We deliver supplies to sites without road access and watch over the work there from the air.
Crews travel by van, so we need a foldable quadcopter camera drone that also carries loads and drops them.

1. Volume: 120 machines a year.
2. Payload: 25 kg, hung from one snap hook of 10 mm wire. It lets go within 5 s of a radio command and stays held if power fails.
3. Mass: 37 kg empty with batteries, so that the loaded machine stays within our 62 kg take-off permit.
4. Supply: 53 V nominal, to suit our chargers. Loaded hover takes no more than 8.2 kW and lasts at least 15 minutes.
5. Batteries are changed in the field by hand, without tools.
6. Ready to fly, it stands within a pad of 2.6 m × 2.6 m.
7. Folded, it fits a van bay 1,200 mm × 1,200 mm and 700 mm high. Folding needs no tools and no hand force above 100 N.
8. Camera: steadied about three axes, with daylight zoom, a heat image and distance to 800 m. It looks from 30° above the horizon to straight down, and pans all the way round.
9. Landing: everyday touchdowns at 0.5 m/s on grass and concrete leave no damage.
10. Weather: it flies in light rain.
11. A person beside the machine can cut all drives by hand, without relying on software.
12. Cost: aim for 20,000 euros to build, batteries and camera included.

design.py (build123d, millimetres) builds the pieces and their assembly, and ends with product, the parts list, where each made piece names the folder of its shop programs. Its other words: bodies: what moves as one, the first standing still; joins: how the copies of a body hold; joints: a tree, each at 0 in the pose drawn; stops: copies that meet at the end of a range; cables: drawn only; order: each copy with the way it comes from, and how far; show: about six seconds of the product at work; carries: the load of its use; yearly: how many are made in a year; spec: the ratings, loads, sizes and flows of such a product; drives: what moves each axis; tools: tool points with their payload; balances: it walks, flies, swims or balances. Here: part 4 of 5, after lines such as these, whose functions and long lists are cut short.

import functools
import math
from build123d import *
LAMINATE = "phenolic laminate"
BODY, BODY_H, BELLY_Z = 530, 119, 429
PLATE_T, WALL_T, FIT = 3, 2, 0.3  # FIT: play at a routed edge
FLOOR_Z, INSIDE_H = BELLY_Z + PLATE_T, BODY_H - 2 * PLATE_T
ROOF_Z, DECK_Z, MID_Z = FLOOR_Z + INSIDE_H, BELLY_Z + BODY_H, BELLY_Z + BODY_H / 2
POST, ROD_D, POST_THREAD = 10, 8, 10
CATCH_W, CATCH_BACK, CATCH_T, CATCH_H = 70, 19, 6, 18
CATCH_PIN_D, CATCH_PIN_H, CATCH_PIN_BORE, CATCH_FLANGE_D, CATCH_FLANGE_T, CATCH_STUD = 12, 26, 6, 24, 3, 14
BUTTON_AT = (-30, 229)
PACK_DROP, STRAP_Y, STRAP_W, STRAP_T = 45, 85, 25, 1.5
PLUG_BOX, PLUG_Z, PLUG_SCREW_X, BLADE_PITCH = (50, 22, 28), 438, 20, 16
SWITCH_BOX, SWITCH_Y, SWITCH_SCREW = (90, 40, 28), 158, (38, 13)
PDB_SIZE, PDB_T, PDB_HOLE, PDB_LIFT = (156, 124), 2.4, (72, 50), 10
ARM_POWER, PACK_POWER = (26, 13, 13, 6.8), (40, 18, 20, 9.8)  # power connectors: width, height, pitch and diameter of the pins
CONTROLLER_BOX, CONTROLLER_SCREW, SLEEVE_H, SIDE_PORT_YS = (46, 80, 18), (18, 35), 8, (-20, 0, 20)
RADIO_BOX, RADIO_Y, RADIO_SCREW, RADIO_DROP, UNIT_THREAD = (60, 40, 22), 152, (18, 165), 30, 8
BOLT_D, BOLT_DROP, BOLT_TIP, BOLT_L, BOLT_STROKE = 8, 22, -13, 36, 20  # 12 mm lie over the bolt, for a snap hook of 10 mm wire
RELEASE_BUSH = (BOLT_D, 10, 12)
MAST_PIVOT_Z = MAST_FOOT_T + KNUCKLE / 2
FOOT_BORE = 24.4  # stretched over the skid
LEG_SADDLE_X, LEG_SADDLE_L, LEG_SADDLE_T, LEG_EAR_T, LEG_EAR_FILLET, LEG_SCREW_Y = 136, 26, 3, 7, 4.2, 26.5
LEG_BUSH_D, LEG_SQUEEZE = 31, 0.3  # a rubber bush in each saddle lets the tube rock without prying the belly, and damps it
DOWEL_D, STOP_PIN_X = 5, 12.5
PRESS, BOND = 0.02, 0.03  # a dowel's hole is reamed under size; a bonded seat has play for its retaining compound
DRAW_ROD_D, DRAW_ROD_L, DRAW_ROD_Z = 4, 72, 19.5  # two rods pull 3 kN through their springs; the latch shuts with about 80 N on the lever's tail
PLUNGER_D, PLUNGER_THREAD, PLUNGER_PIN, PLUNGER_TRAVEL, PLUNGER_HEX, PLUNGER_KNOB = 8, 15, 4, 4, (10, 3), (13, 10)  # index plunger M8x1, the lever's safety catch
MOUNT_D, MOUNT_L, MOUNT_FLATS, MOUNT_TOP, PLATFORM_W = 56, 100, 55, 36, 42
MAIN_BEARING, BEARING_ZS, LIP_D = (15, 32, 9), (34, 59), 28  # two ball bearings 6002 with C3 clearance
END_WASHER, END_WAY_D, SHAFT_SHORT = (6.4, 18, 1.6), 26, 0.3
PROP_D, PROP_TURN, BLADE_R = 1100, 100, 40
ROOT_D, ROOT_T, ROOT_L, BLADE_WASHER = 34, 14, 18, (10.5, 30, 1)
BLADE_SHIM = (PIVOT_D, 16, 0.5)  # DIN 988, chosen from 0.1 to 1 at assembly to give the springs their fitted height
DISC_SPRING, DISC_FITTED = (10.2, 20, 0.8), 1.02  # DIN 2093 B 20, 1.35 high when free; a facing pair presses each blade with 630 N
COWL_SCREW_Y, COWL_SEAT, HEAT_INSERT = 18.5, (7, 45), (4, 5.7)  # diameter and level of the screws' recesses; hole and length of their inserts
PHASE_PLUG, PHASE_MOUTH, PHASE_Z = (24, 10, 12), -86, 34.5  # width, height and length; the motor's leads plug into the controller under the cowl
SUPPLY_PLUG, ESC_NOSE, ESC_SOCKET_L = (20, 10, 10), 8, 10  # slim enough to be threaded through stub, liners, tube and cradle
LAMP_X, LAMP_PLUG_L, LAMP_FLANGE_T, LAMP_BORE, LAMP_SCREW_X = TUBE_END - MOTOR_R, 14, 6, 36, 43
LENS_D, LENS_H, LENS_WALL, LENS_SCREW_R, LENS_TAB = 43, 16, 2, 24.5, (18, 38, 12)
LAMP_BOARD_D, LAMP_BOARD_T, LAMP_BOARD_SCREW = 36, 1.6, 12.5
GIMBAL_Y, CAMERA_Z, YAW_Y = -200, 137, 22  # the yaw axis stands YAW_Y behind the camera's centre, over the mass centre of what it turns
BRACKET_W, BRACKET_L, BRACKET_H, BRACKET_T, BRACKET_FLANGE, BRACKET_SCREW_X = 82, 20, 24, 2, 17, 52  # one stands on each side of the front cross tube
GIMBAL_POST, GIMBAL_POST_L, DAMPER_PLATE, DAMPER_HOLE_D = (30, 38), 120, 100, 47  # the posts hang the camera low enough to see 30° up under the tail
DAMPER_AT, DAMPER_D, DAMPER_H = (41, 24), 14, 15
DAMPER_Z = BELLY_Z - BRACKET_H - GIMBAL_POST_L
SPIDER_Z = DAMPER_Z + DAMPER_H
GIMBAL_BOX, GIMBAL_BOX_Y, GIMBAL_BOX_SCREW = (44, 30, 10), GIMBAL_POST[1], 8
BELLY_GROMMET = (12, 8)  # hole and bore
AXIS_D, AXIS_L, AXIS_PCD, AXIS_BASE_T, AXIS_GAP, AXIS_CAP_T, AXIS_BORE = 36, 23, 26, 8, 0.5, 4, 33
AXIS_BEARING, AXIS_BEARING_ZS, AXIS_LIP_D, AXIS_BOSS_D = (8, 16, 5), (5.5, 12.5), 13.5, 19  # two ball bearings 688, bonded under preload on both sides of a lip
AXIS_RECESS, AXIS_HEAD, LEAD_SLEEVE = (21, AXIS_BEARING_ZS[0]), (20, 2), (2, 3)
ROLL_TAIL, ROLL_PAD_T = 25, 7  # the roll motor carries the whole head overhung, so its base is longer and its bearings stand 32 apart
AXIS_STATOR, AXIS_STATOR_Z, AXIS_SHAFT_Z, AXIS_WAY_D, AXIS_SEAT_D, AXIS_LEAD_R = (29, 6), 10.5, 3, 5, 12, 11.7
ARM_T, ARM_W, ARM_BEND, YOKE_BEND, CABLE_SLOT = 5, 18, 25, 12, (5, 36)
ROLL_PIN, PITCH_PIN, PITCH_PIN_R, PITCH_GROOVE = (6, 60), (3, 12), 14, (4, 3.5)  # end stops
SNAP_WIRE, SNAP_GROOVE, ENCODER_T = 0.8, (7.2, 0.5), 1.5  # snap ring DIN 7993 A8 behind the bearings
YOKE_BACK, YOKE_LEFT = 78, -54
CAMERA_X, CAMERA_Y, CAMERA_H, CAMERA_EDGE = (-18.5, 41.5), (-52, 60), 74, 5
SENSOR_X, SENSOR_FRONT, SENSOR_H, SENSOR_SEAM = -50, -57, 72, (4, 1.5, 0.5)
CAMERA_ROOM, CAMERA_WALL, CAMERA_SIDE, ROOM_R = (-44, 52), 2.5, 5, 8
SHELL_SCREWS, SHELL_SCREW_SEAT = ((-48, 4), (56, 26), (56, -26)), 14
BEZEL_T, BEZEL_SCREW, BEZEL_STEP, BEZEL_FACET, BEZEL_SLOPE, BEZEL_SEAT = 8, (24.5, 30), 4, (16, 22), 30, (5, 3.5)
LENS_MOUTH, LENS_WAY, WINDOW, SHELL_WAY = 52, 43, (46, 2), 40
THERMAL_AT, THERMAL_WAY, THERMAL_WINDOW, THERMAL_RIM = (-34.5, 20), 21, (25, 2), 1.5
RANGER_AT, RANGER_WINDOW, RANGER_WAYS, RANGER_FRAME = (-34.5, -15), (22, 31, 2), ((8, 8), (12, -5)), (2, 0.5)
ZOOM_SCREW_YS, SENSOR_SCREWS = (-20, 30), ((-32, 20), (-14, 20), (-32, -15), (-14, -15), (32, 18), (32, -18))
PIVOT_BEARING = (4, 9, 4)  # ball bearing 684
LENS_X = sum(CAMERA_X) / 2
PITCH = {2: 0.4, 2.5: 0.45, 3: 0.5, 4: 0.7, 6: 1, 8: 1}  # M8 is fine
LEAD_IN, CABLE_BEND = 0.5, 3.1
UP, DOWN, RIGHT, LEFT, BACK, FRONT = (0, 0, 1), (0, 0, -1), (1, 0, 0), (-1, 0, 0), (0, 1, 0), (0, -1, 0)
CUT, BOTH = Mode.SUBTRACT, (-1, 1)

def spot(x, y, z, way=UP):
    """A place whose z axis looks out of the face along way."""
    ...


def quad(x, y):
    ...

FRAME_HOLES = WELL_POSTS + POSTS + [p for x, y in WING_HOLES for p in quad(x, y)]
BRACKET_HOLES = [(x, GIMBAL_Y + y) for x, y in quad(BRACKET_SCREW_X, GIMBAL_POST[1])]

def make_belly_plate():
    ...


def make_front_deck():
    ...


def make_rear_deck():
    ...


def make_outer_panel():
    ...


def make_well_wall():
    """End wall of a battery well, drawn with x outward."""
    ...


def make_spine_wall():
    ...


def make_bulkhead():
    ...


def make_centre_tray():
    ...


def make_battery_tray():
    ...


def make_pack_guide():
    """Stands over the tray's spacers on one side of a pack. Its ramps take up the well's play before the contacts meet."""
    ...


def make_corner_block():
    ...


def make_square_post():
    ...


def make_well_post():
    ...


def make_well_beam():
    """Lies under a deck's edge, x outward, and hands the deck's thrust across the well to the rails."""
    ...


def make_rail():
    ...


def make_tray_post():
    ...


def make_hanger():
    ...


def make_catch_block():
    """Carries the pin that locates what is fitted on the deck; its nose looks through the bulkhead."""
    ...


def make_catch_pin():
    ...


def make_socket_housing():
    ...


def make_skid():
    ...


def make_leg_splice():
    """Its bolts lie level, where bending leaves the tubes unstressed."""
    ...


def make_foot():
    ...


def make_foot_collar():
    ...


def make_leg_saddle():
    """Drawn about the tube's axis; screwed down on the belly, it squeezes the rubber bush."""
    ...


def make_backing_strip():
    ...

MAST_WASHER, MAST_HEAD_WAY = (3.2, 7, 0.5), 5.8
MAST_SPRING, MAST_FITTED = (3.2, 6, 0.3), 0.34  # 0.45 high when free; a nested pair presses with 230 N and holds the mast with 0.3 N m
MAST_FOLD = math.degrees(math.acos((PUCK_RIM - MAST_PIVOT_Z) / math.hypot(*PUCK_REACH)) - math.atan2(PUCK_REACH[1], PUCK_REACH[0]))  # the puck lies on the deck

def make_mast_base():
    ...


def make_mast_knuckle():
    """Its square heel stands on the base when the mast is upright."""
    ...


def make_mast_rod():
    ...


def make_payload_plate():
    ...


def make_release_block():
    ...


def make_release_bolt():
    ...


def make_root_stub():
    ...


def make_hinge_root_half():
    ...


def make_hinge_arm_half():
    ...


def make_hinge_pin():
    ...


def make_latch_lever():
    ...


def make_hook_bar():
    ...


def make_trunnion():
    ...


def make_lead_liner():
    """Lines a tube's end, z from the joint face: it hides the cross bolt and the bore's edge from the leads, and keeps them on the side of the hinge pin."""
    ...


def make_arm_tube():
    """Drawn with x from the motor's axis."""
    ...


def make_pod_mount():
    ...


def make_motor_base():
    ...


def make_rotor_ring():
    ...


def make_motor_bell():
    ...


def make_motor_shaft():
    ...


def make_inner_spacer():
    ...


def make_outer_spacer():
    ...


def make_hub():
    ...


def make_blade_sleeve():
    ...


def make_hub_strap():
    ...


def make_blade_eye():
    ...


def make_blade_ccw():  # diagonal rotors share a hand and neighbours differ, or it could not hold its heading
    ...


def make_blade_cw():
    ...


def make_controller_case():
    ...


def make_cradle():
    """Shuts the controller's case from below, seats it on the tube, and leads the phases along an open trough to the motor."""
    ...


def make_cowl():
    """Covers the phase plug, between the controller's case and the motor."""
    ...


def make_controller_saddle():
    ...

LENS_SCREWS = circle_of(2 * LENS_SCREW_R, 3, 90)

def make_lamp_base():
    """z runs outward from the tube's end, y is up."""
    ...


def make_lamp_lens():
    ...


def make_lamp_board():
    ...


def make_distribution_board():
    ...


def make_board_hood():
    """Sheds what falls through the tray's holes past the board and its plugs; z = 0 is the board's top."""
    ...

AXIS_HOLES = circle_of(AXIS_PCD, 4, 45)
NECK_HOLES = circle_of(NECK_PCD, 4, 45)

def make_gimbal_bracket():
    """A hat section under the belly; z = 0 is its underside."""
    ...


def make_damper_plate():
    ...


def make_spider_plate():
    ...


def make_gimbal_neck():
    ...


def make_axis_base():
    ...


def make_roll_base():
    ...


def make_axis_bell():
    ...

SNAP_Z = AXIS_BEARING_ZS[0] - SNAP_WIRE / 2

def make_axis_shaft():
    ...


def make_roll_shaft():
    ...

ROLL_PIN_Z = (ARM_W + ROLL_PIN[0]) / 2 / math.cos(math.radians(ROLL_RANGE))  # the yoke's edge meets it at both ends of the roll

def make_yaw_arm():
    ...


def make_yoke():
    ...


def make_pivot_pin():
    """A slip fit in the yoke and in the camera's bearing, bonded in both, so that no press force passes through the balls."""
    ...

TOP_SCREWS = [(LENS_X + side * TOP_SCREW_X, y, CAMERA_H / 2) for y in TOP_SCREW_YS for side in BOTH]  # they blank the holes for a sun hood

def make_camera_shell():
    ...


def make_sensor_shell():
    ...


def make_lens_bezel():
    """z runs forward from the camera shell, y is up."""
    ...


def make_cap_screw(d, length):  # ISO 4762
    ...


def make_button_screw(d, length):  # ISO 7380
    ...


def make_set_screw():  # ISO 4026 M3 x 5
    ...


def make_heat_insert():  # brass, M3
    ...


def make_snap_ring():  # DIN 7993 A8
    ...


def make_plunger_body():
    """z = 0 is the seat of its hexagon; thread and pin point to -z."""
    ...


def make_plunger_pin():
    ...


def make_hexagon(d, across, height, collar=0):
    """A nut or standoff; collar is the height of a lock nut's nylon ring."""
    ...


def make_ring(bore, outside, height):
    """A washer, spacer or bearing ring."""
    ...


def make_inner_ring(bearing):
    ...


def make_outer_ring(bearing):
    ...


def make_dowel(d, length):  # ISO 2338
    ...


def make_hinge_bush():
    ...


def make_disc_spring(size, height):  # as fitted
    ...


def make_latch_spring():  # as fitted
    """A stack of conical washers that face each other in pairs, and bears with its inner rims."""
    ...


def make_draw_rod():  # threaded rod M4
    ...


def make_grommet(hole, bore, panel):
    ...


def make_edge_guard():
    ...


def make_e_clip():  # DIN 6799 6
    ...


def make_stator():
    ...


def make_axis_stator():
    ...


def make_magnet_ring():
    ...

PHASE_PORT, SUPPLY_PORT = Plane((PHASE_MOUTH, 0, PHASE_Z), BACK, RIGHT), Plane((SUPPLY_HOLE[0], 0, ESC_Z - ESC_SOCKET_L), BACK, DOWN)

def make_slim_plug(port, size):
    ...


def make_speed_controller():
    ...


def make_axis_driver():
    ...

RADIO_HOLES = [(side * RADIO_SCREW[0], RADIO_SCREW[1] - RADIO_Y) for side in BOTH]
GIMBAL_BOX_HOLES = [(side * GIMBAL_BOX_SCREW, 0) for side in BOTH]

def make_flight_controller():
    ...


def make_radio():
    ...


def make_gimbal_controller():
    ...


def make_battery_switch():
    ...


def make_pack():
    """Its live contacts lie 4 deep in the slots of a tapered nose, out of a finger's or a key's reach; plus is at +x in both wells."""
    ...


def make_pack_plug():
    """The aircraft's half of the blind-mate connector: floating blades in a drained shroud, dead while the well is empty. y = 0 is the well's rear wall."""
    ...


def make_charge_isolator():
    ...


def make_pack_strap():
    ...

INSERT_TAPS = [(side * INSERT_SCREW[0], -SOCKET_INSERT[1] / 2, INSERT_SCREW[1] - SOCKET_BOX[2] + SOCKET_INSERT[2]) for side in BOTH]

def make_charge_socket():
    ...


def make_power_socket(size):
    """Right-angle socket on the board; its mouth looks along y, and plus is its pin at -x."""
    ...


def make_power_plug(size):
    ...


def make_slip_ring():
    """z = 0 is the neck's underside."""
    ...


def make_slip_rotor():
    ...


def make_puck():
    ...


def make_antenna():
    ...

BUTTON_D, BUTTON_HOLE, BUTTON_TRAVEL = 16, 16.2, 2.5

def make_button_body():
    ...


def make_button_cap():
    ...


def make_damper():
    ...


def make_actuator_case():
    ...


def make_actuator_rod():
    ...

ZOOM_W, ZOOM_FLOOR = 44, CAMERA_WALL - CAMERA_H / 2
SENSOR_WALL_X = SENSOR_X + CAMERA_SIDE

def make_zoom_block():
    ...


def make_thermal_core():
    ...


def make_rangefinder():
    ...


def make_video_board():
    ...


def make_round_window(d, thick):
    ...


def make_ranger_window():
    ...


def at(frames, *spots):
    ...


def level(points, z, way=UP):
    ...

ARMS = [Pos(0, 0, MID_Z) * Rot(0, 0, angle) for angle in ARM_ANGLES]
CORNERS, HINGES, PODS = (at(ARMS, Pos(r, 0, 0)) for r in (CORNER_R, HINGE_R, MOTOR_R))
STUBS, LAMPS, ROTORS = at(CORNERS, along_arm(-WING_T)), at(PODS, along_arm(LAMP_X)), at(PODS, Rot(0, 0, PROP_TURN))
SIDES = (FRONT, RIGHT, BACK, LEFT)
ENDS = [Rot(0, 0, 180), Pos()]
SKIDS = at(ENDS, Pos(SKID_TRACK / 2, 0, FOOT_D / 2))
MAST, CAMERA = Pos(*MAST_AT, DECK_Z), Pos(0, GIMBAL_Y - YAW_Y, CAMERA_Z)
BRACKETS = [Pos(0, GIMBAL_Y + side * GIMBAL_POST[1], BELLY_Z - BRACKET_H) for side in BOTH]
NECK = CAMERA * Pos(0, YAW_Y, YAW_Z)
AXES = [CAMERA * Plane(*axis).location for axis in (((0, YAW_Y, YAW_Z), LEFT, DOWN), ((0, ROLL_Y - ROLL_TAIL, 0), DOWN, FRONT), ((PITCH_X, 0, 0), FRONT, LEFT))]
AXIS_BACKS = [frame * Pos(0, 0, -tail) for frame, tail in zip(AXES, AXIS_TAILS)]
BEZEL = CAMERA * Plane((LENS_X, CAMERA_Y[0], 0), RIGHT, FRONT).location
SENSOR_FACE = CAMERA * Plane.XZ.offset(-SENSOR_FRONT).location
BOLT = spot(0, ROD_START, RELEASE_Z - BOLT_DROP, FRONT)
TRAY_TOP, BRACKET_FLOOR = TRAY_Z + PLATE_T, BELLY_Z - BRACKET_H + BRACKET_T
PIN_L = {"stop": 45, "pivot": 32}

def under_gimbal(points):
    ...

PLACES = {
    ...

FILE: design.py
    "Lamp base": LAMPS, "Lamp board": at(LAMPS, Pos(0, 0, LAMP_FLANGE_T)), "Lamp lens": at(LAMPS, Pos(0, 0, LAMP_FLANGE_T)),
    "Lamp board screw": at(LAMPS, *[Pos(side * LAMP_BOARD_SCREW, 0, LAMP_FLANGE_T + LAMP_BOARD_T) for side in BOTH]),
    "Lens screw": at(LAMPS, *level(LENS_SCREWS, LAMP_FLANGE_T + LENS_WALL)),
    "Lamp screw": at(PODS, *[spot(LAMP_SCREW_X, side * MOUNT_FLATS / 2, 0, (0, side, 0)) for side in BOTH]),
    # gimbal
    "Gimbal bracket": BRACKETS, "Bracket screw": level(BRACKET_HOLES, BELLY_Z - BRACKET_T, DOWN), "Bracket nut": level(BRACKET_HOLES, FLOOR_Z),
    "Gimbal controller": [spot(0, GIMBAL_Y + GIMBAL_BOX_Y, BRACKET_FLOOR) * Rot(0, 180, 0)],
    "Gimbal controller screw": at(BRACKETS[1:], *level(GIMBAL_BOX_HOLES, 0, DOWN)),
    "Gimbal post": level(under_gimbal(quad(*GIMBAL_POST)), DAMPER_Z), "Damper plate": [Pos(0, GIMBAL_Y, DAMPER_Z - PLATE_T)],
    "Gimbal post screw": level(under_gimbal(quad(*GIMBAL_POST)), BRACKET_FLOOR) + level(under_gimbal(quad(*GIMBAL_POST)), DAMPER_Z - PLATE_T, DOWN),
    "Damper": level(under_gimbal(quad(*DAMPER_AT)), DAMPER_Z), "Spider plate": [Pos(0, GIMBAL_Y, SPIDER_Z)],
    "Damper screw": level(under_gimbal(quad(*DAMPER_AT)), SPIDER_Z + PLATE_T) + level(under_gimbal(quad(*DAMPER_AT)), DAMPER_Z - PLATE_T, DOWN),
    "Slip ring": [NECK], "Slip ring rotor": [NECK], "Snap ring": at(AXIS_BACKS, Pos(0, 0, SNAP_Z)),
    "Roll stop pin": [CAMERA * spot(0, YOKE_BACK, ROLL_PIN_Z, BACK)], "Pitch stop pin": [CAMERA * spot(YOKE_LEFT - ARM_T, PITCH_PIN_R, 0, RIGHT)],
    "Gimbal neck": [NECK], "Neck screw": level(under_gimbal(NECK_HOLES), SPIDER_Z + PLATE_T),
    "Axis base": AXES[::2], "Roll base": AXES[1:2], "Axis stator": AXES, "Axis driver": AXIS_BACKS, "Axis bell": AXES, "Axis shaft": AXES[::2], "Roll shaft": AXES[1:2],
    "Axis magnet": at(AXES, Pos(0, 0, AXIS_STATOR_Z - 0.5)), "Encoder ring": at(AXIS_BACKS, Pos(0, 0, AXIS_SHAFT_Z)),
    **{name: [frame * Pos(0, 0, z) for ends in zip(AXIS_BACKS, AXES) for frame, z in zip(ends, AXIS_BEARING_ZS)] for name in ("Axis bearing outer", "Axis bearing inner")},
    "Axis base screw": at(AXES[::2], *level(AXIS_HOLES, -ARM_T, DOWN)), "Roll base screw": at(AXIS_BACKS[1:2], *level(AXIS_HOLES, -ROLL_PAD_T, DOWN)),
    "Axis bell screw": at(AXES, *level(AXIS_HOLES, AXIS_L + ARM_T)),
    "Lead sleeve": at(AXES, Pos(AXIS_LEAD_R, 0, AXIS_RECESS[1])), "Camera bush": [CAMERA * spot(CAMERA_X[1], 0, 0, LEFT)],
    "Pivot pin": [CAMERA * spot(YOKE_LEFT - ARM_T, 0, 0, LEFT)], "Top screw": [CAMERA * Pos(*place) for place in TOP_SCREWS],
    **{name: [CAMERA * spot(SENSOR_X, 0, 0, RIGHT)] for name in ("Pivot bearing outer", "Pivot bearing inner")},
    **{name: [CAMERA] for name in ("Yaw arm", "Yoke", "Camera shell", "Sensor shell", "Zoom block", "Thermal core", "Rangefinder", "Video board")},
    "Lens bezel": [BEZEL], "Zoom window": [BEZEL], "Bezel screw": at([BEZEL], *level(quad(*BEZEL_SCREW), BEZEL_SEAT[1])),
    "Thermal window": [SENSOR_FACE * Pos(*THERMAL_AT, -THERMAL_WINDOW[1] - THERMAL_RIM)], "Ranger window": [SENSOR_FACE * Pos(*RANGER_AT, -RANGER_WINDOW[2] - RANGER_FRAME[1])],
    "Shell screw": [CAMERA * spot(CAMERA_X[0] - SHELL_SCREW_SEAT, y, z, LEFT) for y, z in SHELL_SCREWS],
    "Sensor screw": [CAMERA * spot(SENSOR_X, y, z, LEFT) for y, z in SENSOR_SCREWS],
    "Zoom screw": [CAMERA * spot(LENS_X, y, -CAMERA_H / 2, DOWN) for y in ZOOM_SCREW_YS],
}


def fitted(name, piece):
    return [place * piece for place in PLACES[name]]


if __name__ == "__main__":
    assembly = Compound(children=[
        *fitted("Belly plate", make_belly_plate()),  # Belly plate
        *fitted("Front deck", make_front_deck()),  # Front deck
        *fitted("Rear deck", make_rear_deck()),  # Rear deck
        *fitted("Outer panel", make_outer_panel()),  # Outer panel
        *fitted("Well wall", make_well_wall()),  # Well wall
        *fitted("Spine wall", make_spine_wall()),  # Spine wall
        *fitted("Bulkhead", make_bulkhead()),  # Bulkhead
        *fitted("Centre tray", make_centre_tray()),  # Centre tray
        *fitted("Battery tray", make_battery_tray()),  # Battery tray
        *fitted("Corner block", make_corner_block()),  # Corner block
        *fitted("Square post", make_square_post()),  # Square post
        *fitted("Well post", make_well_post()),  # Well post
        *fitted("Well beam", make_well_beam()),  # Well beam
        *fitted("Beam screw", make_cap_screw(4, 25)),  # Beam screw
        *fitted("Rail", make_rail()),  # Rail
        *fitted("Tray post", make_tray_post()),  # Tray post
        *fitted("Hanger", make_hanger()),  # Hanger
        *fitted("Tray spacer", make_ring(4.3, ROD_D, PACK_DROP)),  # Tray spacer
        *fitted("Catch block", make_catch_block()),  # Catch block
        *fitted("Catch pin", make_catch_pin()),  # Catch pin
        *fitted("Catch screw", make_cap_screw(4, 10)),  # Catch screw
        *fitted("Deck screw", make_cap_screw(4, 12)),  # Deck screw
        *fitted("Belly screw", make_cap_screw(4, 12)),  # Belly screw
        *fitted("Panel screw", make_button_screw(4, 10)),  # Panel screw
        *fitted("Well screw", make_button_screw(3, 8)),  # Well screw
        *fitted("Rail screw", make_cap_screw(4, 20)),  # Rail screw
        *fitted("Hanger screw", make_cap_screw(4, 20)),  # Hanger screw
        *fitted("Battery tray screw", make_cap_screw(4, 60)),  # Battery tray screw
        *fitted("Tray screw", make_button_screw(4, 10)),  # Tray screw
        *fitted("Spine screw", make_button_screw(3, 8)),  # Spine screw
        *fitted("Bulkhead screw", make_button_screw(3, 8)),  # Bulkhead screw
        *fitted("Socket housing", make_socket_housing()),  # Socket housing
        *fitted("Charge socket", make_charge_socket()),  # Charge socket
        *fitted("Insert screw", make_button_screw(2.5, 8)),  # Insert screw
        *fitted("Socket screw", make_cap_screw(3, 12)),  # Socket screw
        *fitted("Socket nut", make_hexagon(3, 5.5, 2.4, 1.6)),  # Socket nut
        *fitted("Button body", make_button_body()),  # Button body
        *fitted("Button cap", make_button_cap()),  # Button cap
        *fitted("Button nut", make_hexagon(BUTTON_D, 18, 3)),  # Button nut
        *fitted("Battery pack", make_pack()),  # Battery pack
        *fitted("Pack strap", make_pack_strap()),  # Pack strap
        *fitted("Pack guide", make_pack_guide()),  # Pack guide
        *fitted("Pack plug", make_pack_plug()),  # Pack plug
        *fitted("Plug screw", make_button_screw(3, 8)),  # Plug screw
        *fitted("Charge isolator", make_charge_isolator()),  # Charge isolator
        *fitted("Isolator screw", make_button_screw(3, 8)),  # Isolator screw
        *fitted("Battery switch", make_battery_switch()),  # Battery switch
        *fitted("Switch screw", make_button_screw(3, 8)),  # Switch screw
        *fitted("Distribution board", make_distribution_board()),  # Distribution board
        *fitted("Board standoff", make_hexagon(3, 5.5, PDB_LIFT)),  # Board standoff
        *fitted("Board hood", make_board_hood()),  # Board hood
        *fitted("Board screw", make_cap_screw(3, 30)),  # Board screw
        *fitted("Standoff screw", make_button_screw(3, 8)),  # Standoff screw
        *fitted("Power socket", make_power_socket(ARM_POWER)),  # Power socket
        *fitted("Power plug", make_power_plug(ARM_POWER)),  # Power plug
        *fitted("Main socket", make_power_socket(PACK_POWER)),  # Main socket
        *fitted("Main plug", make_power_plug(PACK_POWER)),  # Main plug
        *fitted("Flight controller", make_flight_controller()),  # Flight controller
        *fitted("Controller spacer", make_ring(3.2, 6, SLEEVE_H)),  # Controller spacer
        *fitted("Controller screw", make_button_screw(3, 16)),  # Controller screw
        *fitted("Air radio", make_radio()),  # Air radio
        *fitted("Payload converter", make_radio()),  # Payload converter
        *fitted("Radio screw", make_cap_screw(3, 40)),  # Radio screw
        *fitted("Radio spacer", make_ring(3.2, 6, RADIO_DROP)),  # Radio spacer
        *fitted("Antenna", make_antenna()),  # Antenna
        *fitted("Antenna nut", make_hexagon(6.35, 8, 2)),  # Antenna nut
        *fitted("Edge guard", make_edge_guard()),  # Edge guard
        *fitted("Belly grommet", make_grommet(*BELLY_GROMMET, PLATE_T)),  # Belly grommet
        *fitted("Payload plate", make_payload_plate()),  # Payload plate
        *fitted("Payload screw", make_cap_screw(4, 20)),  # Payload screw
        *fitted("Release block", make_release_block()),  # Release block
        *fitted("Release bush", make_ring(*RELEASE_BUSH)),  # Release bush
        *fitted("Release screw", make_cap_screw(4, 14)),  # Release screw
        *fitted("Release bolt", make_release_bolt()),  # Release bolt
        *fitted("Actuator rod", make_actuator_rod()),  # Actuator rod
        *fitted("Actuator case", make_actuator_case()),  # Actuator case
        *fitted("Actuator screw", make_cap_screw(3, 8)),  # Actuator screw
        *fitted("Mast base", make_mast_base()),  # Mast base
        *fitted("Mast knuckle", make_mast_knuckle()),  # Mast knuckle
        *fitted("Mast rod", make_mast_rod()),  # Mast rod
        *fitted("Satellite puck", make_puck()),  # Satellite puck
        *fitted("Mast washer", make_ring(*MAST_WASHER)),  # Mast washer
        *fitted("Mast pivot screw", make_cap_screw(3, 20)),  # Mast pivot screw
        *fitted("Mast spring washer", make_disc_spring(MAST_SPRING, MAST_FITTED)),  # Mast spring washer
        *fitted("Mast pivot nut", make_hexagon(3, 5.5, 2.4, 1.6)),  # Mast pivot nut
        *fitted("Mast screw", make_button_screw(3, 12)),  # Mast screw
        *fitted("Mast nut", make_hexagon(3, 5.5, 2.4, 1.6)),  # Mast nut
        *fitted("Skid", make_skid()),  # Skid
        *fitted("Foot", make_foot()),  # Foot
        *fitted("Foot collar", make_foot_collar()),  # Foot collar
        *fitted("Collar screw", make_set_screw()),  # Collar screw
        *fitted("Leg saddle", make_leg_saddle()),  # Leg saddle
        *fitted("Backing strip", make_backing_strip()),  # Backing strip
        *fitted("Leg screw", make_cap_screw(4, 16)),  # Leg screw
        *fitted("Leg bush", make_ring(FOOT_BORE, LEG_BUSH_D + 2 * LEG_SQUEEZE, LEG_SADDLE_L)),  # Leg bush
        *fitted("Leg splice", make_leg_splice()),  # Leg splice
        *fitted("Splice bolt", make_cap_screw(4, 35)),  # Splice bolt
        *fitted("Splice nut", make_hexagon(4, 7, 3.2, 1.8)),  # Splice nut
        *fitted("Root stub", make_root_stub()),  # Root stub
        *fitted("Stub screw", make_cap_screw(4, 12)),  # Stub screw
        *fitted("Hinge root half", make_hinge_root_half()),  # Hinge root half
        *fitted("Hinge arm half", make_hinge_arm_half()),  # Hinge arm half
        *fitted("Hinge bush", make_hinge_bush()),  # Hinge bush
        *fitted("Hinge pin", make_hinge_pin()),  # Hinge pin
        *fitted("Hinge clip", make_e_clip()),  # Hinge clip
        *fitted("Stop pin", make_dowel(DOWEL_D, PIN_L["stop"])),  # Stop pin
        *fitted("Latch lever", make_latch_lever()),  # Latch lever
        *fitted("Lever pin", make_dowel(DOWEL_D, PIN_L["pivot"])),  # Lever pin
        *fitted("Plunger body", make_plunger_body()),  # Plunger body
        *fitted("Plunger pin", make_plunger_pin()),  # Plunger pin
        *fitted("Lead liner", make_lead_liner()),  # Lead liner
        *fitted("Hook bar", make_hook_bar()),  # Hook bar
        *fitted("Trunnion", make_trunnion()),  # Trunnion
        *fitted("Draw rod", make_draw_rod()),  # Draw rod
        *fitted("Setting nut", make_hexagon(4, 7, 3.2, 1.8)),  # Setting nut
        *fitted("Latch spring", make_latch_spring()),  # Latch spring
        *fitted("Draw nut", make_hexagon(4, 7, 3.2, 1.8)),  # Draw nut
        *fitted("Ear screw", make_cap_screw(3, 14)),  # Ear screw
        *fitted("Cross bolt", make_cap_screw(4, 60)),  # Cross bolt
        *fitted("Cross nut", make_hexagon(4, 7, 3.2, 1.8)),  # Cross nut
        *fitted("Arm tube", make_arm_tube()),  # Arm tube
        *fitted("Pod mount", make_pod_mount()),  # Pod mount
        *fitted("Pinch screw", make_cap_screw(4, 12)),  # Pinch screw
        *fitted("Motor base", make_motor_base()),  # Motor base
        *fitted("Motor screw", make_cap_screw(4, 14)),  # Motor screw
        *fitted("Stator", make_stator()),  # Stator
        *fitted("Motor bearing outer", make_outer_ring(MAIN_BEARING)),  # Motor bearing outer
        *fitted("Motor bearing inner", make_inner_ring(MAIN_BEARING)),  # Motor bearing inner
        *fitted("Outer spacer", make_outer_spacer()),  # Outer spacer
        *fitted("Inner spacer", make_inner_spacer()),  # Inner spacer
        *fitted("Motor shaft", make_motor_shaft()),  # Motor shaft
        *fitted("Motor bell", make_motor_bell()),  # Motor bell
        *fitted("Rotor ring", make_rotor_ring()),  # Rotor ring
        *fitted("Magnet set", make_magnet_ring()),  # Magnet set
        *fitted("End washer", make_ring(*END_WASHER)),  # End washer
        *fitted("End screw", make_button_screw(6, 12)),  # End screw
        *fitted("Hub", make_hub()),  # Hub
        *fitted("Hub screw", make_cap_screw(4, 25)),  # Hub screw
        *fitted("Hub strap", make_hub_strap()),  # Hub strap
        *fitted("Blade CW", make_blade_cw()),  # Blade CW
        *fitted("Blade CCW", make_blade_ccw()),  # Blade CCW
        *fitted("Blade eye", make_blade_eye()),  # Blade eye
        *fitted("Blade washer", make_ring(*BLADE_WASHER)),  # Blade washer
        *fitted("Blade bolt", make_cap_screw(6, 35)),  # Blade bolt
        *fitted("Blade sleeve", make_blade_sleeve()),  # Blade sleeve
        *fitted("Blade shim", make_ring(*BLADE_SHIM)),  # Blade shim
        *fitted("Disc spring", make_disc_spring(DISC_SPRING, DISC_FITTED)),  # Disc spring
        *fitted("Controller case", make_controller_case()),  # Controller case
        *fitted("Speed controller", make_speed_controller()),  # Speed controller
        *fitted("Speed controller screw", make_cap_screw(3, 10)),  # Speed controller screw
        *fitted("Supply plug", make_slim_plug(SUPPLY_PORT, SUPPLY_PLUG)),  # Supply plug
        *fitted("Phase plug", make_slim_plug(PHASE_PORT, PHASE_PLUG)),  # Phase plug
        *fitted("Cradle", make_cradle()),  # Cradle
        *fitted("Cowl", make_cowl()),  # Cowl
        *fitted("Cowl insert", make_heat_insert()),  # Cowl insert
        *fitted("Cowl screw", make_cap_screw(3, 10)),  # Cowl screw
        *fitted("Controller saddle", make_controller_saddle()),  # Controller saddle
        *fitted("Saddle screw", make_cap_screw(3, 14)),  # Saddle screw
        *fitted("Lamp base", make_lamp_base()),  # Lamp base
        *fitted("Lamp board", make_lamp_board()),  # Lamp board
        *fitted("Lamp lens", make_lamp_lens()),  # Lamp lens
        *fitted("Lamp board screw", make_cap_screw(2, 6)),  # Lamp board screw
        *fitted("Lens screw", make_cap_screw(2, 6)),  # Lens screw
        *fitted("Lamp screw", make_button_screw(3, 10)),  # Lamp screw
        *fitted("Gimbal bracket", make_gimbal_bracket()),  # Gimbal bracket
        *fitted("Bracket screw", make_button_screw(3, 10)),  # Bracket screw
        *fitted("Bracket nut", make_hexagon(3, 5.5, 2.4, 1.6)),  # Bracket nut
        *fitted("Gimbal controller", make_gimbal_controller()),  # Gimbal controller
        *fitted("Gimbal controller screw", make_button_screw(3, 8)),  # Gimbal controller screw
        *fitted("Gimbal post", make_ring(3, 6, GIMBAL_POST_L)),  # Gimbal post

        *fitted("Damper plate", make_damper_plate()),  # Damper plate
        *fitted("Gimbal post screw", make_button_screw(3, 8)),  # Gimbal post screw
        *fitted("Damper", make_damper()),  # Damper
        *fitted("Spider plate", make_spider_plate()),  # Spider plate
        *fitted("Damper screw", make_button_screw(3, 8)),  # Damper screw
        *fitted("Gimbal neck", make_gimbal_neck()),  # Gimbal neck
        *fitted("Neck screw", make_cap_screw(3, 8)),  # Neck screw
        *fitted("Slip ring", make_slip_ring()),  # Slip ring
        *fitted("Slip ring rotor", make_slip_rotor()),  # Slip ring rotor
        *fitted("Axis base", make_axis_base()),  # Axis base
        *fitted("Roll base", make_roll_base()),  # Roll base
        *fitted("Axis stator", make_axis_stator()),  # Axis stator
        *fitted("Axis driver", make_axis_driver()),  # Axis driver
        *fitted("Axis bell", make_axis_bell()),  # Axis bell
        *fitted("Axis shaft", make_axis_shaft()),  # Axis shaft
        *fitted("Roll shaft", make_roll_shaft()),  # Roll shaft
        *fitted("Snap ring", make_snap_ring()),  # Snap ring
        *fitted("Axis magnet", make_ring(AXIS_STATOR[0] + 0.6, AXIS_BORE - 0.05, AXIS_STATOR[1] + 1)),  # Axis magnet
        *fitted("Encoder ring", make_ring(AXIS_BEARING[0], 10.5, ENCODER_T)),  # Encoder ring
        *fitted("Axis bearing outer", make_outer_ring(AXIS_BEARING)),  # Axis bearing outer
        *fitted("Axis bearing inner", make_inner_ring(AXIS_BEARING)),  # Axis bearing inner
        *fitted("Axis base screw", make_button_screw(2.5, 10)),  # Axis base screw
        *fitted("Roll base screw", make_button_screw(2.5, 12)),  # Roll base screw
        *fitted("Axis bell screw", make_button_screw(2.5, 10)),  # Axis bell screw
        *fitted("Lead sleeve", make_ring(LEAD_SLEEVE[0], LEAD_SLEEVE[1] - BOND, AXIS_BASE_T - AXIS_RECESS[1])),  # Lead sleeve
        *fitted("Camera bush", make_ring(4.3, AXIS_WAY_D + 1 - BOND, CAMERA_SIDE)),  # Camera bush
        *fitted("Pivot pin", make_pivot_pin()),  # Pivot pin
        *fitted("Pivot bearing outer", make_outer_ring(PIVOT_BEARING)),  # Pivot bearing outer
        *fitted("Pivot bearing inner", make_inner_ring(PIVOT_BEARING)),  # Pivot bearing inner
        *fitted("Yaw arm", make_yaw_arm()),  # Yaw arm
        *fitted("Yoke", make_yoke()),  # Yoke
        *fitted("Roll stop pin", make_dowel(*ROLL_PIN)),  # Roll stop pin
        *fitted("Pitch stop pin", make_dowel(*PITCH_PIN)),  # Pitch stop pin
        *fitted("Camera shell", make_camera_shell()),  # Camera shell
        *fitted("Sensor shell", make_sensor_shell()),  # Sensor shell
        *fitted("Zoom block", make_zoom_block()),  # Zoom block
        *fitted("Thermal core", make_thermal_core()),  # Thermal core
        *fitted("Rangefinder", make_rangefinder()),  # Rangefinder
        *fitted("Video board", make_video_board()),  # Video board
        *fitted("Lens bezel", make_lens_bezel()),  # Lens bezel
        *fitted("Zoom window", make_round_window(*WINDOW)),  # Zoom window
        *fitted("Bezel screw", make_cap_screw(2.5, 8)),  # Bezel screw
        *fitted("Thermal window", make_round_window(*THERMAL_WINDOW)),  # Thermal window
        *fitted("Ranger window", make_ranger_window()),  # Ranger window
        *fitted("Shell screw", make_cap_screw(2.5, 20)),  # Shell screw
        *fitted("Sensor screw", make_button_screw(2.5, 10)),  # Sensor screw
        *fitted("Zoom screw", make_button_screw(2.5, 6)),  # Zoom screw
        *fitted("Top screw", make_cap_screw(2, 3)),  # Top screw
    ])


# ================================================================ the product
AL6061, AL7075, AL5052, STAINLESS = "aluminium 6061-T6", "aluminium 7075-T6", "aluminium 5052-H32", "stainless steel 303"
TEMPERED = "alloy steel 42CrMo4"  # bar bought quenched and tempered, 750 MPa yield
NYLON = "PA6-GF30"
CARBON, TWILL, DECK_GREY, BLADE_GREY = "#3c3e42 plastic", "#55585c plastic", "#7d8085 plastic", "#8a8c8f plastic"
BLACK, GREY, BRIGHT = "black anodised", "#85898e anodised", "stainless steel"
MADE = [
    (LAMINATE, CARBON, ["Belly plate", "Outer panel", "Well wall", "Spine wall", "Bulkhead", "Battery tray", "Mast rod", "Damper plate", "Spider plate"]),
    (LAMINATE, DECK_GREY, ["Front deck", "Rear deck", "Centre tray"]),
    (AL6061, BLACK, ["Corner block", "Square post", "Well post", "Well beam", "Tray post", "Hanger", "Catch block", "Catch pin", "Payload plate", "Mast base",
        "Mast knuckle", "Skid", "Leg saddle", "Backing strip", "Root stub", "Pod mount", "Motor base", "Motor bell", "Controller case",
        "Controller saddle", "Lamp base", "Gimbal neck", "Axis base", "Roll base", "Axis bell", "Yaw arm"]),
    (AL6061, GREY, ["Rail", "Camera shell", "Sensor shell", "Lens bezel"]),
    ("PA12", "black plastic", ["Socket housing", "Cradle", "Cowl", "Pack guide", "Board hood"]),
    ("PP", "black plastic", ["Lead liner"]),
    ("FR4", "green", ["Distribution board"]),
    (AL7075, BLACK, ["Release block", "Hinge root half", "Hinge arm half", "Latch lever", "Hub", "Hub strap", "Blade eye", "Leg splice"]),
    (STAINLESS, BRIGHT, ["Release bolt", "Motor shaft", "Axis shaft", "Pivot pin"]),
    ("rubber EPDM", "black rubber", ["Foot"]),
    (AL6061, "#2a7fe0 anodised", ["Foot collar"]),
    (TEMPERED, "nickel", ["Hinge pin", "Blade sleeve", "Roll shaft"]),
    (TEMPERED, "blackened steel", ["Hook bar", "Trunnion"]),
    ("carbon fibre", TWILL, ["Arm tube"]),
    (AL6061, "aluminium", ["Outer spacer", "Inner spacer"]),
    ("mild steel S235", "blackened steel", ["Rotor ring"]),
    (NYLON, BLADE_GREY, ["Blade CW", "Blade CCW"]),
    ("FR4", "white", ["Lamp board"]),
    ("PC", "clear", ["Lamp lens"]),
    (AL5052, BLACK, ["Gimbal bracket", "Yoke"]),
]
SCREWS = {
    "ISO4762 M4x35": ["Splice bolt"], "ISO4762 M4x10": ["Catch screw"], "ISO4762 M4x12": ["Deck screw", "Belly screw", "Stub screw", "Pinch screw"],
    "ISO4762 M4x16": ["Leg screw"], "ISO4762 M4x20": ["Rail screw", "Hanger screw", "Payload screw"], "ISO4762 M4x25": ["Beam screw", "Hub screw"], "ISO4762 M6x35": ["Blade bolt"],
    "ISO4762 M4x14": ["Release screw", "Motor screw"], "ISO4762 M4x60": ["Cross bolt", "Battery tray screw"], "ISO4762 M3x12": ["Socket screw"], "ISO4762 M3x8": ["Actuator screw", "Neck screw"],
    "ISO4762 M3x20": ["Mast pivot screw"], "ISO4762 M3x30": ["Board screw"], "ISO4762 M3x40": ["Radio screw"],
    "ISO4762 M3x14": ["Ear screw", "Saddle screw"], "ISO4762 M3x10": ["Speed controller screw", "Cowl screw"], "ISO4762 M2.5x20": ["Shell screw"],
    "ISO4762 M2.5x8": ["Bezel screw"], "ISO4762 M2x6": ["Lens screw", "Lamp board screw"], "ISO4762 M2x3": ["Top screw"],
    "ISO7380 M3x8": ["Isolator screw", "Well screw", "Spine screw", "Bulkhead screw", "Plug screw", "Standoff screw", "Switch screw", "Gimbal controller screw", "Gimbal post screw", "Damper screw"],
    "ISO7380 M4x10": ["Panel screw", "Tray screw"], "ISO7380 M3x16": ["Controller screw"], "ISO7380 M3x12": ["Mast screw"],
    "ISO7380 M3x10": ["Lamp screw", "Bracket screw"], "ISO7380 M6x12": ["End screw"], "ISO7380 M2.5x10": ["Axis base screw", "Axis bell screw", "Sensor screw"],
    "ISO7380 M2.5x6": ["Zoom screw"], "ISO7380 M2.5x8": ["Insert screw"], "ISO7380 M2.5x12": ["Roll base screw"],
}


def unit(name, material, finish, grams, threads=()):
    return {"bought": name, "material": material, "finish": finish, "grams": grams, "threads": list(threads)}


def thread(d, start, way, length, male=False, pitch=None):
    return {"male": male, "d": d, "pitch": pitch or PITCH[d], "from": list(start), "to": list(Vector(start) + Vector(way) * length)}


def top_threads(holes):
    return [thread(3, (x, y, 0), DOWN, UNIT_THREAD) for x, y in holes]


def side_threads(holes):
    return [thread(2.5, (SENSOR_WALL_X, y, z), RIGHT, 6) for y, z in holes]


BUTTON, ACTUATOR = "sealed stop push button, 16 mm barrel, latching, two poles, 30 V 3 A", "micro linear actuator 12 V, 250 N rated, 300 N peak, 5 mm/s, stroke 20, self-locking"
MOTOR_KIT = "frameless outrunner motor kit 111 x 18, 36 slots 42 poles, 95 rpm/V, 61 V, 9 N m rated, 18 N m peak"
AXIS_KIT, AXIS_DRIVER = "frameless gimbal motor kit 29 x 6, 12 slots 14 poles, 12 V, 0.06 N m rated, 0.15 N m peak", "gimbal axis driver 12 V 1.5 A with 14-bit magnetic encoder"
PLUNGER, SLIP = "mini index plunger M8x1 with a low 13 mm knob, pin 4, travel 4, spring return", "capsule slip ring 12.5 x 20, 12 ways, 2 A, for power and video"
PIECES = {
    **{name: {"folder": name.lower().replace(" ", "_"), "material": material, "finish": finish} for material, finish, names in MADE for name in names},
    **{name: {"bought": size, "finish": BRIGHT} for size, names in SCREWS.items() for name in names},
    **{name: {"bought": "ISO10511 M3"} for name in ("Socket nut", "Mast nut", "Mast pivot nut", "Bracket nut")},
    **{name: {"bought": "ISO10511 M4"} for name in ("Cross nut", "Splice nut", "Setting nut", "Draw nut")},
    "Draw rod": {"bought": f"ROD M{DRAW_ROD_D}x{DRAW_ROD_L}", "material": "stainless steel A4-80"}, "Cowl insert": {"bought": f"INSERT M3x{HEAT_INSERT[1]}"},
    **{f"{name} bearing {ring}": {"bought": f"BEARING {size}"} for name, size in (("Motor", 6002), ("Axis", 688), ("Pivot", 684)) for ring in ("outer", "inner")},
    "Collar screw": {"bought": "ISO4026 M3x5"}, "Hinge clip": {"bought": "DIN6799 6"},
    "Stop pin": {"bought": "ISO2338 5x45"}, "Lever pin": {"bought": "ISO2338 5x32"},
    "Roll stop pin": {"bought": "ISO2338 6x60"}, "Pitch stop pin": {"bought": "ISO2338 3x12"},
    "Mast washer": {"bought": "NYLON M3"},
    "Mast spring washer": {**unit("disc spring 6 x 3.2 x 0.3, 119 N", "stainless spring steel 301", BRIGHT, 0.05), "flexible": True},
    "Snap ring": {**unit("round wire snap ring DIN 7993 A8, on a shaft 8, wire 0.8", "spring steel", "blackened steel", 0.1), "flexible": True},
    "Plunger body": unit(PLUNGER, "zinc steel", "zinc steel", 5, [thread(PLUNGER_D, (0, 0, -1), DOWN, PLUNGER_THREAD - 1, True)]),
    "Plunger pin": unit(PLUNGER, "steel pin, blackened, with a pa6 knob", "black plastic", 4),
    "Slip ring": unit(SLIP, "PC and gold-plated brass", "black plastic", 5), "Slip ring rotor": unit(SLIP, "PC and gold-plated brass", "black plastic", 1),
    "Release bush": unit("wrapped composite bush 8 x 10 x 12", "mild steel strip with sintered bronze and PTFE lining", "tin-plated steel", 2.5),
    "Blade washer": unit("ptfe washer M10, 10.5 x 30 x 1, wide", "PTFE", "black plastic", 1.35),
    "Disc spring": {**unit("disc spring DIN 2093 B, 20 x 10.2 x 0.8, 748 N", "stainless spring steel 301", BRIGHT, 1.5), "flexible": True},
    "Latch spring": unit("stack of 8 conical spring washers DIN 6796 M4, 9 x 4.3 x 1, 10.4 long when free, 2 kN/mm", "spring steel", "zinc steel", 3.1),
    "End washer": unit("large or penny washer ISO7093 M6, 18 x 1.6, zinc steel", "steel", "zinc steel", 2.8),
    "Blade shim": unit("shim ring 10 x 16 x 0.5, steel, DIN 988", "steel", BRIGHT, 0.5),
    "Hinge bush": unit("flanged composite bush 8 x 10 x 7.5, flange 15", "mild steel strip with sintered bronze and PTFE lining", "tin-plated steel", 2.3),
    "Tray spacer": unit("aluminium round spacer M4 x 45, plain, outside 8", "aluminium", BLACK, 4.3),
    "Radio spacer": unit("aluminium round spacer M3 x 30, plain, outside 6", "aluminium", BLACK, 1.6),
    "Gimbal post": unit("aluminium round spacer M3 x 120, threaded at both ends, outside 6", "aluminium", BLACK, 7, [thread(3, (0, 0, 0), UP, 10), thread(3, (0, 0, GIMBAL_POST_L), DOWN, 10)]),
    "Board standoff": unit("brass hexagon spacer M3 x 10, tapped through", "brass", "brass", 1.6, [thread(3, (0, 0, 0), UP, PDB_LIFT)]),
    "Belly grommet": {**unit("rubber grommet for a 12 mm hole, 12 x 8, 3 mm panel", "rubber", "black rubber", 1), "flexible": True},
    "Leg bush": {**unit("EPDM rubber tube 24 x 32, 60 Shore A, cut to 26", "rubber", "black rubber", 10), "flexible": True},
    "Edge guard": {**unit("rubber U edge trim 4 x 4 for a 2 mm panel, cut to 215", "rubber", "black rubber", 2.6), "flexible": True},
    "Controller spacer": unit("aluminium round spacer M3 x 8, plain, outside 6", "aluminium", BLACK, 0.4),
    "Camera bush": unit("nylon spacer 4.3 x 6 x 5", "nylon", "black plastic", 0.1), "Lead sleeve": unit("insulating sleeve 2 x 3, cut to 2.5", "PVC", "black plastic", 0.02),
    "Damper": unit("silicone vibration mount 14 x 15 with two M3 inserts", "silicone", "black rubber", 3, [thread(3, (0, 0, 0), UP, 6), thread(3, (0, 0, DAMPER_H), DOWN, 6)]),
    "Battery pack": unit("lithium battery pack 14S 53.2 V 25 Ah, 250 A, 350 A for 30 s, 100 A charging, with protection board, thermistor, CAN, handle and touch-proof contacts", "lithium cells in a plastic case", "#141416 plastic", 6560),
    "Pack strap": {**unit("hook-and-loop battery strap 25 x 680", "nylon webbing", "black fabric", 17), "flexible": True},
    "Pack plug": unit("floating blind-mate battery connector, shrouded blades, 2 + 4 poles, 80 V 200 A, 300 A for 2 min", "PA6 and copper", "black plastic", 80,
                      [thread(3, (side * PLUG_SCREW_X, 0, PLUG_BOX[2] / 2), FRONT, 8) for side in BOTH]),
    "Charge isolator": unit("solid-state charge switch 80 V with a 40 A fuse, normally open on both poles and on CAN, closed by the charger's pilot, potted", "PA6 and copper", "black plastic", 52,
                            [thread(3, (side * PLUG_SCREW_X, 0, 0), BACK, 8) for side in BOTH]),
    "Battery switch": unit("solid-state dual battery switch 100 V, 200 A and 300 A for 2 min an input, each with back-to-back MOSFETs that conduct both ways, 250 A slow fuse and current sensor; "
                           "soft start, enable loop, 5 V 3 A outlet, potted", "aluminium", BLACK, 260, top_threads(quad(*SWITCH_SCREW))),
    "Charge socket": unit("keyed charging socket, drained, 2 + 4 poles, 80 V 70 A", "PA6 and brass", "#d8cf4a plastic", 16, [thread(2.5, place, BACK, 6) for place in INSERT_TAPS]),
    "Power socket": unit("keyed power socket, right-angle, 2-pole, 7 mm contacts, 80 V 90 A, 180 A peak", "PA6 and brass", "yellow plastic", 18),
    "Power plug": unit("keyed power plug, 2-pole, 7 mm contacts, 80 V 90 A, 180 A peak", "PA6 and brass", "yellow plastic", 16),
    "Supply plug": unit("keyed slim power plug, 2-pole, 7 mm contacts, 80 V 90 A, 180 A peak", "PA6 and brass", "yellow plastic", 10),
    "Phase plug": unit("keyed motor plug, 3-pole, 6 mm contacts, 80 V 90 A, 160 A peak", "PA6 and brass", "yellow plastic", 13),
    "Main socket": unit("keyed power socket, right-angle, 2-pole, 10 mm contacts, 80 V 200 A, 300 A for 2 min", "PA6 and copper", "black plastic", 42),
    "Main plug": unit("keyed power plug, 2-pole, 10 mm contacts, 80 V 200 A, 300 A for 2 min", "PA6 and copper", "black plastic", 38),
    "Flight controller": unit("flight controller 5 V 3 W with two supply inputs, damped inertial sensors and barometer", "aluminium", "orange anodised", 95, top_threads(quad(*CONTROLLER_SCREW))),
    "Air radio": unit("air radio and video link 2.4 GHz, 12 V 8 W", "aluminium", BLACK, 85, top_threads(RADIO_HOLES)),
    "Payload converter": unit("DC-DC converter 30-75 V to 12 V 8 A, cased", "aluminium", BLACK, 110, top_threads(RADIO_HOLES)),
    "Satellite puck": unit("four-system satellite receiver with compass, 5 V 0.5 W", "ABS", "white plastic", 42),
    "Antenna": unit("whip antenna 2.4 GHz with SMA bulkhead", "brass and TPE", "black plastic", 22, [thread(6.35, (0, 0, 0), UP, 11, True, 0.7)]),
    "Antenna nut": unit("SMA bulkhead nut 1/4-36", "brass", "brass", 0.5, [thread(6.35, (0, 0, 0), UP, 2, pitch=0.7)]),
    "Button body": unit(BUTTON, "stainless steel 304", BRIGHT, 13.7, [thread(BUTTON_D, (0, 0, 0), DOWN, 15, True, 1)]),
    "Button cap": unit(BUTTON, "stainless steel 304", BRIGHT, 2.3),
    "Button nut": unit(BUTTON, "nickel brass", "nickel", 2.4, [thread(BUTTON_D, (0, 0, 0), UP, 3, pitch=1)]),
    "Actuator case": unit(ACTUATOR, "aluminium", BLACK, 80), "Actuator rod": unit(ACTUATOR, "stainless steel", BRIGHT, 9, [thread(4, (0, 0, 0), DOWN, 7, True)]),
    "Stator": unit(MOTOR_KIT, "copper on silicon steel", "copper", 680), "Magnet set": unit(MOTOR_KIT, "neodymium", "nickel", 105),
    "Speed controller": unit("brushless speed controller board for 14S, 80 V, 100 A rated, 150 A peak, CAN, coated, with supply and motor sockets and a 12 V lamp output", "FR4 and aluminium", "green", 103),
    "Gimbal controller": unit("three-axis gimbal controller 12 V 2 W", "aluminium", BLACK, 24, top_threads(GIMBAL_BOX_HOLES)),
    "Axis stator": unit(AXIS_KIT, "copper on silicon steel", "copper", 16), "Axis magnet": unit(AXIS_KIT, "neodymium on steel", "nickel", 8.5),
    "Axis driver": unit(AXIS_DRIVER, "FR4", "green", 1), "Encoder ring": unit("encoder ring magnet 10.5 x 8 x 1.5 on a steel hub", "steel", "nickel", 0.4),
    "Zoom block": unit("zoom camera block 6.5-162.5 mm, 1/1.8 inch, 12 V 4 W", "aluminium and glass", "black plastic", 260,
                       [thread(2.5, (LENS_X, y, ZOOM_FLOOR), UP, 6) for y in ZOOM_SCREW_YS]),
    "Thermal core": unit("thermal camera core 640 x 512 with 19 mm lens, 5 V 1 W", "aluminium", BLACK, 45, side_threads(SENSOR_SCREWS[:2])),
    "Rangefinder": unit("laser rangefinder module 905 nm, 5-1000 m, 5 V 1 W", "aluminium", BLACK, 25, side_threads(SENSOR_SCREWS[2:4])),
    "Video board": unit("video encoder module with inertial sensor, 12 V 3 W", "aluminium", BLACK, 30, side_threads(SENSOR_SCREWS[4:])),
    "Zoom window": unit("coated glass window 46 x 2", "glass", "clear", 8.3), "Thermal window": unit("germanium window 25 x 2", "germanium", "chrome", 5.2),
    "Ranger window": unit("filter glass window 22 x 31 x 2", "glass", "clear", 3.4),
}
PIECES["Catch pin"]["threads"] = [thread(6, (0, 0, -2.5), DOWN, CATCH_STUD - 2.5, True)]
PIECES["Catch block"]["threads"] = [thread(6, (0, 0, 0), DOWN, CATCH_H)]


def copies(name, part=0, parts=1):
    """The copies of a piece; or, of so many equal shares of them, that one."""
    count = len(PLACES[name]) // parts
    return [f"{name}-{k + 1}" for k in range(part * count, (part + 1) * count)]


def share(part, parts, *names):
    return [copy for name in names for copy in copies(name, part, parts)]


def every(*names):
    return share(0, 1, *names)


def where(name, test):
    return [copy for copy, place in zip(copies(name), PLACES[name]) if test(place.position)]


def point(frame, x=0, y=0, z=0):
    return [round(v, 4) for v in (frame * Pos(x, y, z)).position]


def heading(frame, way):
    return [round(b - a, 4) for a, b in zip(point(frame), point(frame, *way))]


def put(names, way=None, travel=30, frame=Pos()):
    return {"put": names, "from": heading(frame, way), "travel": travel} if way else {"put": names}


def group(name, steps, way, travel, frame=Pos()):
    return [{"group": name, "steps": steps}, put(["@" + name], way, travel, frame)]


def hinge(name, on, place, way, limits=None, **more):
    return {"name": name, "type": "hinge", "on": on, "moves": name, "at": place, "axis": list(way), **({"range": limits} if limits else {}), **more}


def stop(joint, value, *pair):
    return {"joint": joint, "at": value, "between": list(pair)}


def stowed(n, turns=0):
    """Rotor n with its hub across the arm and both blades folded inboard."""
    return {f"rotor {n}": 360 * turns + (PROP_TURN - 90) * (1 if n % 2 else -1), f"blade {n}a": 90, f"blade {n}b": -90}


def via(*corners, on="frame", frame=Pos()):
    return [(on, Vector(point(frame, *corner))) for corner in corners]


def cable(d, colour, *runs):
    """A cable laid from corner to corner, each corner rounded to three diameters."""
    corners = [corner for run in runs for corner in run]
    ways = [(b - a).normalized() for (_, a), (_, b) in zip(corners, corners[1:])]
    through = [(*corners[0], ways[0])]
    for (body, corner), before, after in zip(corners[1:], ways, ways[1:]):
        reach = CABLE_BEND * d * math.tan(math.radians(before.get_angle(after)) / 2)
        through += [(body, corner - before * reach, before), (body, corner + after * reach, after)] if reach > 1 else [(body, corner, after)]
    through.append((*corners[-1], ways[-1]))
    return {"d": d, "finish": colour + " rubber", "through": [[body, [round(v, 3) for v in place], [round(v, 4) for v in way]] for body, place, way in through]}


bodies, joins, joints, stops, drives, order, cables = {"frame": []}, [], [], [], [], [], []

# ---------------------------------------------------------------- fuselage, landing gear, supply
order += [put(every("Belly plate")), put(every("Belly grommet"), UP)]
joins += [[grommet, "Belly plate-1", "snap"] for grommet in copies("Belly grommet")]
for k, frame in enumerate(ARMS):
    order += group(f"corner {k + 1}", [put(copies("Corner block", k, 4)), put(copies("Root stub", k, 4), LEFT, 140, frame), put(copies("Stub screw", k, 4), LEFT, 20, frame)], UP, 30)
for k, side in enumerate(BOTH):
    mine = lambda name, test=lambda p: True: where(name, lambda p: p.X * side > 0 and test(p))
    well = [put(mine("Well wall", lambda p: p.Y > 0)), put(mine("Pack plug"), FRONT), put(mine("Plug screw"), BACK),
            put(mine("Charge isolator"), BACK), put(mine("Isolator screw"), FRONT), put(mine("Rail"), FRONT),
            put(mine("Well wall", lambda p: p.Y < 0), FRONT), put(mine("Hanger"), DOWN), put(mine("Hanger screw"), UP)]
    for end in BOTH:
        for name, way in (("Well beam", end), ("Rail screw", end), ("Well post", end), ("Well screw", -end)):
            well.append(put(mine(name, lambda p: p.Y * end > 0), (0, way, 0)))
    order += group(f"well {k + 1}", well, UP, 130)
order += [put(every("Square post"), UP), put(copies("Belly screw")[:len(FRAME_HOLES)], DOWN)]
for k, side in enumerate(BOTH):
    wall, guards = copies("Spine wall", k, 2), copies("Edge guard", k, 2)
    order += [*group(f"spine {k + 1}", [put(wall), {"put": guards, "in_place": "opened"}], UP, 130), put(copies("Spine screw", k, 2), (side, 0, 0), 10)]
    joins += [[guard, *wall, "glue"] for guard in guards]
for k, side in enumerate(BOTH):
    order += [put(copies("Bulkhead", k, 2), UP, 130), put(copies("Bulkhead screw", k, 2), (0, -side, 0), 10)]
order += [put(every("Tray post", "Board standoff", "Backing strip"), UP, 130), put(copies("Belly screw")[len(FRAME_HOLES):] + every("Standoff screw"), DOWN)]
order += group("distribution", [put(every("Distribution board")), put(every("Power socket", "Main socket"), UP)], UP, 130)
order += [*[put(where("Power plug", lambda p: p.Y * end > 0), (0, end, 0), 15) for end in BOTH], put(every("Main plug"), BACK, 15)]
order += [put(every("Board hood", "Battery switch"), UP, 130), put(every("Board screw"), UP, 130), put(every("Switch screw"), DOWN)]
joins += [[socket, "Distribution board-1", "solder"] for socket in every("Power socket", "Main socket")]
joins += [[*pair, "press"] for pair in zip(every("Power plug", "Main plug"), every("Power socket", "Main socket"))]  # sprung contacts hold them, and a hand unplugs them
order += [put(every("Antenna"), DOWN), put(every("Antenna nut"), UP)]
bushed = [put(every("Release block")), put(["Release bush-1"], BACK, 40), put(["Release bush-2"], BACK)]
joins += [[bush, "Release block-1", "press"] for bush in copies("Release bush")]
release = [put(every("Payload plate")), *group("release block", bushed, DOWN, 30), put(every("Release screw"), DOWN),
           *group("actuator", [put(every("Actuator case", "Actuator rod")), put(every("Release bolt"), FRONT)], BACK, 40), put(every("Actuator screw"), DOWN)]
order += [*group("release", release, DOWN, 30), put(every("Payload screw"), DOWN)]
skids = []
for k, skid in enumerate(copies("Skid")):
    feet, collars, bushes = copies("Foot", k, 2), copies("Foot collar", k, 2), copies("Leg bush")[k::2]
    threaded = [{"put": [copy], "along": skid} for copy in (collars[1], feet[0], collars[0], collars[2], feet[1], collars[3], *bushes)]
    skids.append([put([skid]), *threaded, put(copies("Collar screw", k, 2), LEFT, 15, SKIDS[k])])
    joins += [[bush, skid, "press"] for bush in bushes]
joins += [[*pair, "clamp"] for pair in zip(copies("Leg bush"), copies("Leg saddle"))]
gear = [*skids[0], put(every("Leg splice"), RIGHT, 80), *group("skid", skids[1], RIGHT, 80)]
for k, side in enumerate(BOTH):
    gear += [put(copies("Splice bolt", k, 2), (0, side, 0), 40), put(copies("Splice nut", k, 2), (0, -side, 0), 15)]
order += [*group("landing gear", gear, DOWN, 30), put(every("Leg saddle"), DOWN, 40), put(every("Leg screw"), DOWN, 45), put(every("Tray spacer"), DOWN), put(every("Pack guide"), DOWN, 50),
          put(every("Battery tray"), DOWN), put(every("Battery tray screw"), DOWN, 65)]
for k in range(2):
    bracket = [put(copies("Gimbal bracket", k, 2)), put(copies("Gimbal post", k, 2), DOWN), put(copies("Gimbal post screw", k, 4), UP)]
    bracket += [put(every("Gimbal controller"), UP), put(every("Gimbal controller screw"), DOWN)] * k
    order += group(f"gimbal bracket {k + 1}", bracket, DOWN, 30)
order += [put(every("Bracket screw"), DOWN), put(every("Bracket nut"), UP)]
tray = [put(every("Centre tray")), put(every("Controller spacer", "Radio spacer"), DOWN), put(every("Flight controller", "Air radio", "Payload converter"), DOWN),
        put(every("Controller screw", "Radio screw"), UP, 45)]
order += [put(copies("Catch block", k, 2), BACK, 12, ENDS[k]) for k in range(2)]

# ---------------------------------------------------------------- decks and mast
mast = [put(every("Mast knuckle")), put(every("Mast rod"), UP), put(every("Satellite puck"), UP), put(["Mast washer-1"], FRONT), put(["Mast washer-2"], BACK),
        *[put([spring], FRONT) for spring in copies("Mast spring washer")]]
front = [put(every("Front deck")), put(every("Mast base"), UP), put(every("Mast screw"), UP), put(every("Mast nut"), DOWN), *group("mast", mast, UP, 30), put(every("Mast pivot screw"), FRONT),
         put(every("Mast pivot nut"), BACK)]
rear = [put(every("Rear deck")), put(every("Socket housing"), UP), put(every("Charge socket"), UP), put(every("Insert screw"), FRONT), put(every("Socket screw"), UP), put(every("Socket nut"), DOWN),
        put(every("Button body", "Button cap"), UP, 40), put(every("Button nut"), DOWN, 40)]
order += [*group("front deck", front, UP, 50), *group("rear deck", rear, UP, 50), put(every("Deck screw", "Beam screw", "Catch screw", "Catch pin"), UP)]
order += [*group("avionics tray", tray, UP, 100), put(every("Tray screw"), UP)]
for k, way in enumerate(SIDES):
    order += [put(copies("Outer panel", k, 4), way), put(copies("Panel screw", k, 4), way)]
joins += [["Mast rod-1", "Mast knuckle-1", "glue"], ["Satellite puck-1", "Mast rod-1", "glue"]]
bodies |= {"mast": every("Mast knuckle", "Mast rod", "Satellite puck"), "stop button": every("Button cap"), "release": every("Release bolt", "Actuator rod")}
joints += [hinge("mast", "frame", point(MAST, z=MAST_PIVOT_Z), FRONT, [0, round(MAST_FOLD, 1)], holds_by=["Mast washer-1", "Mast knuckle-1"]),
           {"name": "stop button", "type": "slide", "on": "frame", "moves": "stop button", "at": [*BUTTON_AT, DECK_Z], "axis": DOWN, "range": [0, BUTTON_TRAVEL]},
           {"name": "release", "type": "slide", "on": "frame", "moves": "release", "at": point(BOLT), "axis": BACK, "range": [0, BOLT_STROKE]}]
stops += [stop("mast", 0, "Mast knuckle-1", "Mast base-1"), stop("mast", round(MAST_FOLD, 1), "Satellite puck-1", "Front deck-1")]
drives.append({"joint": "release", "by": every("Actuator case", "Actuator rod"), "rated": 250, "peak": 300, "speed": 5, "brake": True})
